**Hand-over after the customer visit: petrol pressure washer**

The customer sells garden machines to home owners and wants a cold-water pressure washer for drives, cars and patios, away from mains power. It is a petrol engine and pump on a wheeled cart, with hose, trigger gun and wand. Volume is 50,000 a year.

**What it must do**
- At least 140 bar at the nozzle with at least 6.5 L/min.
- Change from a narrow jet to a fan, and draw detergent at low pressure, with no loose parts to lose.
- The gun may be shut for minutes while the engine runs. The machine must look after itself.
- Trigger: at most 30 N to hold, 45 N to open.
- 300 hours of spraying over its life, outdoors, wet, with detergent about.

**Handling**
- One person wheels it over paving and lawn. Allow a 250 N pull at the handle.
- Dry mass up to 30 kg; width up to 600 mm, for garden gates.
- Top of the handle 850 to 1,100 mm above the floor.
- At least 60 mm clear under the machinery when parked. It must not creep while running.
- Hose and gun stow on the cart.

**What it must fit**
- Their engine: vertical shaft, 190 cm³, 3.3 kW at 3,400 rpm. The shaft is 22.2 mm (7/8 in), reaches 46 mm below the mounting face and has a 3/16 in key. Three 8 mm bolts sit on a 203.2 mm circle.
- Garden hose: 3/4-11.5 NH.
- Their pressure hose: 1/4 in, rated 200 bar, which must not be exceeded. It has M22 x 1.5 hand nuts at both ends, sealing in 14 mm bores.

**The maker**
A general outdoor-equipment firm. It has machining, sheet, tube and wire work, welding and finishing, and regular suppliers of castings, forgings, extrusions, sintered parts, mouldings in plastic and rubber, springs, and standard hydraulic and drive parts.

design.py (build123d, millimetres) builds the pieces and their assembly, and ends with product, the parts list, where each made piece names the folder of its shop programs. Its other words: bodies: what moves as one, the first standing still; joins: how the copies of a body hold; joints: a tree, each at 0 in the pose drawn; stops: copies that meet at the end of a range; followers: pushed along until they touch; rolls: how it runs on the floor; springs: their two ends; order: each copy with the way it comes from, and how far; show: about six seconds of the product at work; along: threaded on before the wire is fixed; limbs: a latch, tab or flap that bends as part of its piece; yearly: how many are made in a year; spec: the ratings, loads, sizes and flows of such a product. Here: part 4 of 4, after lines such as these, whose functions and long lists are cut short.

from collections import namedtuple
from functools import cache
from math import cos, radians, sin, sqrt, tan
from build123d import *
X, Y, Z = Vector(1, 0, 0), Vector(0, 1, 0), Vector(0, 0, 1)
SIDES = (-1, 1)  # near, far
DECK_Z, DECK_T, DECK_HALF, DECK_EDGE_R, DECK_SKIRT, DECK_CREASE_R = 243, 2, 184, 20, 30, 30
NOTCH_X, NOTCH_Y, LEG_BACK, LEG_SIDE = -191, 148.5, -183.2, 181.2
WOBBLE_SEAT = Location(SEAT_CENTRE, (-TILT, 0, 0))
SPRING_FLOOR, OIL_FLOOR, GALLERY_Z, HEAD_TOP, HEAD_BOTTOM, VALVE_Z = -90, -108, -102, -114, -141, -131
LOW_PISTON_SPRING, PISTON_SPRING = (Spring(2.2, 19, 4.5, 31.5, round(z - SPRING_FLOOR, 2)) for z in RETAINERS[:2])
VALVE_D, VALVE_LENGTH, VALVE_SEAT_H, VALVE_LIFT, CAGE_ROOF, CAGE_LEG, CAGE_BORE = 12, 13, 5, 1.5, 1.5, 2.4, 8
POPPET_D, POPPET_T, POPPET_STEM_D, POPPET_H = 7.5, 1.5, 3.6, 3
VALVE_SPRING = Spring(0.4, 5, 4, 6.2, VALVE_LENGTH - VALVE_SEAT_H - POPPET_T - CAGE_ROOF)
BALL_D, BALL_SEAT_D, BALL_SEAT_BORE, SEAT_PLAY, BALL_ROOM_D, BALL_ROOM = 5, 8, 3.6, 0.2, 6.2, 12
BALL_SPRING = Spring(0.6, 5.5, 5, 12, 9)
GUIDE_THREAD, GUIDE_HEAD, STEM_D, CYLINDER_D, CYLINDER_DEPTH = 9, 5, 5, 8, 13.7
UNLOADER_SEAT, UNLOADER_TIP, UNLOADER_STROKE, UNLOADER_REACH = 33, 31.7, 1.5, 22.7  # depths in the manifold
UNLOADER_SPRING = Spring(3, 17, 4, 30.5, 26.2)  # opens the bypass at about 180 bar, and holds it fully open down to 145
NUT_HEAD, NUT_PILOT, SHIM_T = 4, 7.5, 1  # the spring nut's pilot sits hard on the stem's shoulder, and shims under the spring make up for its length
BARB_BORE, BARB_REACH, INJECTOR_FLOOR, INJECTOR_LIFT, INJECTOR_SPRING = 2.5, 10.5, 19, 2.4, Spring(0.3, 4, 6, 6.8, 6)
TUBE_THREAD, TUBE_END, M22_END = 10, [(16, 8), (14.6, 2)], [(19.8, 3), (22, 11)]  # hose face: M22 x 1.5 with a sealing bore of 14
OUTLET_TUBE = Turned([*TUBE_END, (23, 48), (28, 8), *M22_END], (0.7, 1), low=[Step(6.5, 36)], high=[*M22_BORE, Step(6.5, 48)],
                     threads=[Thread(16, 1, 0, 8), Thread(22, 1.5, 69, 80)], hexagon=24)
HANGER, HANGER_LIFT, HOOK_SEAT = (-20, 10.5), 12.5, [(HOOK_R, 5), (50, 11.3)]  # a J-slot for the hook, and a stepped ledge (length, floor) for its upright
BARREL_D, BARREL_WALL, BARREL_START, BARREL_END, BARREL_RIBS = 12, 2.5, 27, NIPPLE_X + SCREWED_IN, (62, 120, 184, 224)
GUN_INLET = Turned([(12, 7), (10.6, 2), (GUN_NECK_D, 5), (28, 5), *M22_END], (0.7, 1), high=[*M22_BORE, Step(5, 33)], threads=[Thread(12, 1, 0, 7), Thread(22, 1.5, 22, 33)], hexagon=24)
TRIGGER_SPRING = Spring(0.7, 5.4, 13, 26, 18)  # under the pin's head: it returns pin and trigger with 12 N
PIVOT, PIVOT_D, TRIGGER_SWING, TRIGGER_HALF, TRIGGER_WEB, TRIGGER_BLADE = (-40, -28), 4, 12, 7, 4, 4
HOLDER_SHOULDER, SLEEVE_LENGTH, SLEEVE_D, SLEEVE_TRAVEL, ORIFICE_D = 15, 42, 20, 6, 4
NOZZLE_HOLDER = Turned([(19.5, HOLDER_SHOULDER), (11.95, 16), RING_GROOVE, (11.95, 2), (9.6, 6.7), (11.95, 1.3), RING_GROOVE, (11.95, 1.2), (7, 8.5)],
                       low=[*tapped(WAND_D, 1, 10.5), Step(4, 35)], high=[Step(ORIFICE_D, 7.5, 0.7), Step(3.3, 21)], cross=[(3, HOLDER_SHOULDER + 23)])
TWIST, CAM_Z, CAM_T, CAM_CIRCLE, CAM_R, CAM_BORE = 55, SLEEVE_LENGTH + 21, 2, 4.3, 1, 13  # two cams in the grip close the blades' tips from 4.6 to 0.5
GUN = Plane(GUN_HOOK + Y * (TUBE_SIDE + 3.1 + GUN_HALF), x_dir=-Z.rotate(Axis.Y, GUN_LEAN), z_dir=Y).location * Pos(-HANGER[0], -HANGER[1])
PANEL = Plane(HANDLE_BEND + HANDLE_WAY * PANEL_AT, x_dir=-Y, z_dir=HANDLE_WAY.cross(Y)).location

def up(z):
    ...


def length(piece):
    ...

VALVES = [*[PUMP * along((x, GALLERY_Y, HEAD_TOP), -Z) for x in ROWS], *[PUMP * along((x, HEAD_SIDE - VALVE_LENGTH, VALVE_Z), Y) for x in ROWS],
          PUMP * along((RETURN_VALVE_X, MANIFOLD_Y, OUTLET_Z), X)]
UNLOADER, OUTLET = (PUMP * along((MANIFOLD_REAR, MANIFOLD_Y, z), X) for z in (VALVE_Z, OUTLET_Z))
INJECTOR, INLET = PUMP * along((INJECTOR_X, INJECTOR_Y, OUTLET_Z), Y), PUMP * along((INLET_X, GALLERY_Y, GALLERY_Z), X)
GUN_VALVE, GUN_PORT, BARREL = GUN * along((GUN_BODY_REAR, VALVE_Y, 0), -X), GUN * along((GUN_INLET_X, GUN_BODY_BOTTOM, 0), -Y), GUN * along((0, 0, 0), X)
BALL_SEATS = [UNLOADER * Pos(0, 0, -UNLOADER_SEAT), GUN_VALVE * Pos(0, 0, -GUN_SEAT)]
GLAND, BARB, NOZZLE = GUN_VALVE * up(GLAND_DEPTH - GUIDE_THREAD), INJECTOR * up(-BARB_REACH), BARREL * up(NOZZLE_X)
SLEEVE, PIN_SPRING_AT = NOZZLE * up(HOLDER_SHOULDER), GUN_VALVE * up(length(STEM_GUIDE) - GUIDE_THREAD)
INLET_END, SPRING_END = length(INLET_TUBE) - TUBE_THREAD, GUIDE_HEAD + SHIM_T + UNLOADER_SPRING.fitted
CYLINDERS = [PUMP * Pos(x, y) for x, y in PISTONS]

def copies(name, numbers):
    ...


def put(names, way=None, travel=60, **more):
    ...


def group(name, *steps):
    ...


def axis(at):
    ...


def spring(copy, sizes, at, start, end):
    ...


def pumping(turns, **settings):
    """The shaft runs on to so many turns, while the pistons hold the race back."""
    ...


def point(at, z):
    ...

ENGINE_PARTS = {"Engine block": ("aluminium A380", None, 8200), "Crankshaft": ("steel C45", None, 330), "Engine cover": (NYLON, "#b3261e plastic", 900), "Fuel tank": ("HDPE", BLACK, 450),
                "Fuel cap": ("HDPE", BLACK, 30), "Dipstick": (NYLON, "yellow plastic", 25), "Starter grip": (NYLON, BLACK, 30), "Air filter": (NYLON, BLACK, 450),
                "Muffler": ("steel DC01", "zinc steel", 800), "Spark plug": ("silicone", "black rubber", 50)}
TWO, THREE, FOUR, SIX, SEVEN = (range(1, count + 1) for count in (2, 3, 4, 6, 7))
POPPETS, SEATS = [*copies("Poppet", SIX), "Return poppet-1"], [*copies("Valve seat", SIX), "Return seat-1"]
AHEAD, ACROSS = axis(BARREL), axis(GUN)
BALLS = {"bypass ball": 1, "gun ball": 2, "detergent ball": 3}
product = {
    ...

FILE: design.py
    "springs": [
        *[spring(copy, sizes, at * up(SPRING_FLOOR), "cart", f"piston {k}") for k, at, (copy, sizes) in zip(THREE, CYLINDERS, (
            ("Low piston spring-1", LOW_PISTON_SPRING), ("Piston spring-1", PISTON_SPRING), ("Piston spring-2", PISTON_SPRING)))],
        *[spring(f"Valve spring-{k}", VALVE_SPRING, at * up(VALVE_SEAT_H + POPPET_T), f"valve {k}", "cart") for k, at in zip(SEVEN, VALVES)],
        *[spring(f"Ball spring-{k}", BALL_SPRING, at * up(-BALL_ROOM), "cart", name) for (name, k), at in zip(BALLS.items(), BALL_SEATS)],
        spring("Injector spring-1", INJECTOR_SPRING, INJECTOR * up(-INJECTOR_FLOOR), "cart", "detergent ball"),
        spring("Unloader spring-1", UNLOADER_SPRING, UNLOADER * up(GUIDE_HEAD + SHIM_T), "cart", "unloader"), spring("Trigger spring-1", TRIGGER_SPRING, PIN_SPRING_AT, "cart", "push pin")],
    "rolls": {"along": [1, 0, 0], "wheels": [[f"wheel {k}", f"Tyre-{k}"] for k in TWO]},  # it is first tipped back off its feet
    "order": [
        put("Frame-1"), put("Deck-1", turn={"at": [LEG_BACK, 0, DECK_Z], "axis": [0, -1, 0], "angle": 30}, path=[[80, 0, 0], [0, 0, 250]]), put(copies("Post spigot", TWO), Z), *[put(f"Axle bush-{k}", Y * s, 80) for k, s in zip(TWO, SIDES)],
        *[put(copies(name, TWO), -Z, 30) for name in ("Rivet nut", "Foot", "Foot washer", "Foot screw")],
        group("poppet", put("Return poppet-1"), put("Poppet ring-1", -X, 10)),
        *[group(f"valve {k}", put(seat), *[put(name, axis(at), 15) for name in (f"Seat ring-{k}", disc, f"Valve spring-{k}", f"Valve cage-{k}")])
          for k, at, seat, disc in zip(SEVEN, VALVES, SEATS, [*POPPETS[:6], "@poppet"])],
        *[group(f"piston {k}", put(f"Piston-{k}"), put(f"Piston clip-{k}", -X, 20), put(f"Spring retainer-{k}", -Z, 70)) for k in THREE],
        group("drive", put("Pump flange-1"), put("Shaft seal-1", -Z, 80), put("Bearing outer-1, Bearing inner-1", -Z, 70), put("Wobble plate-1", -Z, 80),
              put("Thrust bearing-1, Thrust race-1", -axis(WOBBLE_SEAT), 40)),
        group("head", put("Pump head-1"), put(copies("Water seal", THREE), Z, 20), *[put(f"@valve {k}", axis(VALVES[k - 1]) * (-1 if k < 4 else 1), 20) for k in SIX],
              put(copies("Feed ring", FOUR), Z, 10), put(copies("Manifold ring", FOUR), Y, 10)),
        group("stem", put("Unloader stem-1"), put("Unloader ring-1", -X, 30), put("Unloader back-up-1", -X, 30), put("Stem ring-1", X), put("Stem back-up-1", X)),
        group("unloader", put("Unloader guide-1"), put("Cylinder ring-1", -X, 20), put("@stem", -X, 80)),
        group("bypass seat", put("Bypass seat-1"), put("Ball seat ring-1", -X, 10)), group("gun seat", put("Ball seat-1"), put("Ball seat ring-2", AHEAD, 10)),
        group("venturi", put("Venturi-1"), put("Venturi ring-1", -X, 20), put("Diffuser ring-1", X, 20)),
        group("manifold", put("Manifold-1"), put("Plug-1", -X, 20), put("Plug-2, Plug-3", Z, 20),
              *[put(name, X, 90) for name in ("Ball spring-1", "Ball-1", "@bypass seat", "Unloader port ring-1", "@unloader", "Unloader shim-1", "Unloader spring-1", "Spring nut-1", "Unloader nut-1",
                                              "@valve 7", "@venturi", "Tube ring-1", "Outlet tube-1")],
              group("barb", put("Injector barb-1"), put("Ball ring-1", -Y, 10)), *[put(name, Y, 30) for name in ("Injector spring-1", "Ball-3", "Guide ring-2", "@barb")]),
        group("inlet", put("Inlet tube-1"), put("Inlet nut-1", -X, 90)),
        group("pump", put("Piston housing-1"), put(copies("Oil seal", THREE), -Z, 20), put(copies("Seal spacer", THREE), -Z, 20), put("Low piston spring-1, Piston spring-1, Piston spring-2", Z),
              *[put(f"@piston {k}", Z, 80) for k in THREE], put("Case ring-1", Z, 30), put("@drive", Z), put("@head", -Z, 30), put(copies("Case screw", THREE), -Z, 100),
              put("Tube ring-2", X, 10), put("@inlet", X, 30), put("Inlet screen-1", X, 20), put("Oil cap-1", X, 30), put("Thermal valve-1", -X, 20), put("@manifold", Y, 20), put(copies("Manifold screw", FOUR), Y, 40)),
        put([f"{name}-1" for name in ENGINE_PARTS], Z, 100), put("Key-1", X, 15), put("@pump", -Z, 100),
        *[put(f"Engine {name}-{k}", path=[[0, 0, rise], way]) for k, way in zip(THREE, ([0, -200, 0], [0, 200, 0], [0, 200, 0])) for name, rise in (("bolt", -70), ("nut", 14))],
        *[step for k, s in zip(TWO, SIDES) for step in (
            group(f"axle {k}", put(f"Axle-{k}"), put(f"Axle clip-{k + 2}", X * s, 30)), group(f"wheel {k}", put(f"Wheel-{k}"), put(f"Tyre-{k}", Y * s), put(f"@axle {k}", Y * s, 130)),
            put(f"@wheel {k}", Y * s, 90), put(f"Axle clip-{k}", X * s, 30))],
        group("gland", put("Stem guide-1"), put("Pin back-up-1", AHEAD, 10), put("Pin ring-1", AHEAD, 10)), group("coupling", put("Coupling nut-1"), put("Coupling grip-1", AHEAD, 30)),
        group("barrel", put("Gun body-1"), put("Barrel-1", AHEAD, 20), put("@coupling", AHEAD, 30), put("Barrel nipple-1", AHEAD, 40), put("Nipple ring-1", AHEAD, 20),
              *[put(name, axis(GUN_PORT), 20) for name in ("Plug-4", "Gun inlet ring-1", "Gun inlet-1")],
              *[put(name, -AHEAD, 60) for name in ("Ball spring-2", "Ball-2", "@gun seat", "Guide ring-1", "@gland", "Trigger spring-1", "Push pin-1")]),
        group("trigger", put("Trigger-1"), *[put(name, -ACROSS, 20) for name in ("Latch-1", "Latch washer-1", "Latch screw-1")]),
        group("sleeve", put("Nozzle sleeve-1"), *[put(name, AHEAD, 40) for name in ("Grip ring-1", "Nozzle blades-1", copies("Blade screw", TWO))]),
        group("wand", put("Wand tube-1"), put("Wand fitting-1", -AHEAD, 20), put("Nozzle holder-1", AHEAD, 20), put("Wand screen-1", -AHEAD, 20), put("Screen ring-1", -AHEAD, 20),
              *[put(name, AHEAD, 80) for name in ("Orifice-1", "Nozzle ring-1", "Nozzle ring-2", "@sleeve", "Nozzle grip-1")], put("Stop screw-1", Plane(SLEEVE).x_dir, 20)),
        group("gun", put("Far shell-1"), *[put(name, -ACROSS, 40) for name in ("@barrel", "Pivot pin-1", "@trigger", "Near shell-1", copies("Gun screw", SIX))],
              put(copies("Fore-grip screw", FOUR), ACROSS, 40), put("@wand", AHEAD, 30)),
        group("handle", put("Handle-1"), put("Panel-1", axis(PANEL), 40)), put("@handle", Z, 100),
        *[step for k, s in zip(TWO, SIDES) for step in (
            put(f"Handle bolt-{k}", Y * s), group(f"knob {k}", put(f"Knob nut-{k}"), put(f"Knob-{k}", Y * s, 30)), put(f"@knob {k}", -Y * s, 30))],
        *[step for k, s, name in zip(TWO, SIDES, ("Hose hook", "Gun hook")) for step in (
            group(f"hook {k}", put(f"{name}-1"), put(f"Hook collar-{k}", -Y * s)), put(f"@hook {k}", Y * s), put(f"Hook nut-{k}", -Y * s, 20))],
        put("Pressure hose-1", path=[[0, 0, 50], [0, -100, 0]]), put("@gun", path=[list(-AHEAD * HANGER_LIFT), list(-Plane(GUN).y_dir * 14), [0, 80, 0]]),
        put("Tube clamp-1", Y, 20), put("Detergent tube-1", in_place="threaded"),  # the tube is pushed through the open clamp onto its barb and laid loose
        put("Tube clamp-2", X, 20), put("Detergent filter-1", X, 20)],
    "show": [
        pumping(1, unloader=UNLOADER_STROKE), pumping(2, trigger=TRIGGER_SWING, unloader=0), pumping(3, twist=TWIST), pumping(4, trigger=0, unloader=UNLOADER_STROKE),
        {"move": {"latch": 90, "nozzle": SLEEVE_TRAVEL}, "seconds": 0.5}, {"move": {"roll": 300}, "seconds": 1.5}],
    "spec": {
        "size": [None, 520, 980], "grams": 27000, "mates": [["Outlet tube-1", "M22x1.5"], ["Gun inlet-1", "M22x1.5"], ["Pump flange-1", "PCD 203.2"]],
        "loads": [{"joint": "shaft", "newton_metres": 8}, *[{"in": name, "bar": 190} for name in ("Pump head-1", "Manifold-1", "Outlet tube-1", "Gun body-1", "Barrel-1", "Wand tube-1")]],
        "flows": [
            {"of": "water", "bar": 159, "in": point(INLET, INLET_END - 5), "out": point(OUTLET, length(OUTLET_TUBE) - TUBE_THREAD - 5),
             "open": {f"valve {k}": VALVE_LIFT for k in SEVEN}, "shut": {f"valve {k}": 0 for k in SEVEN}, "bore": 1},
            {"of": "water", "bar": 159, "in": point(GUN_PORT, length(GUN_INLET) - GUIDE_THREAD - 5), "out": point(BARREL, BARREL_START + 5),
             "open": {"trigger": TRIGGER_SWING}, "shut": {"trigger": 0}, "bore": 1},
            {"of": "water", "bar": 159, "in": point(BARREL, BARREL_START + 5), "out": point(NOZZLE, length(NOZZLE_HOLDER) - 12), "bore": 1}]}}
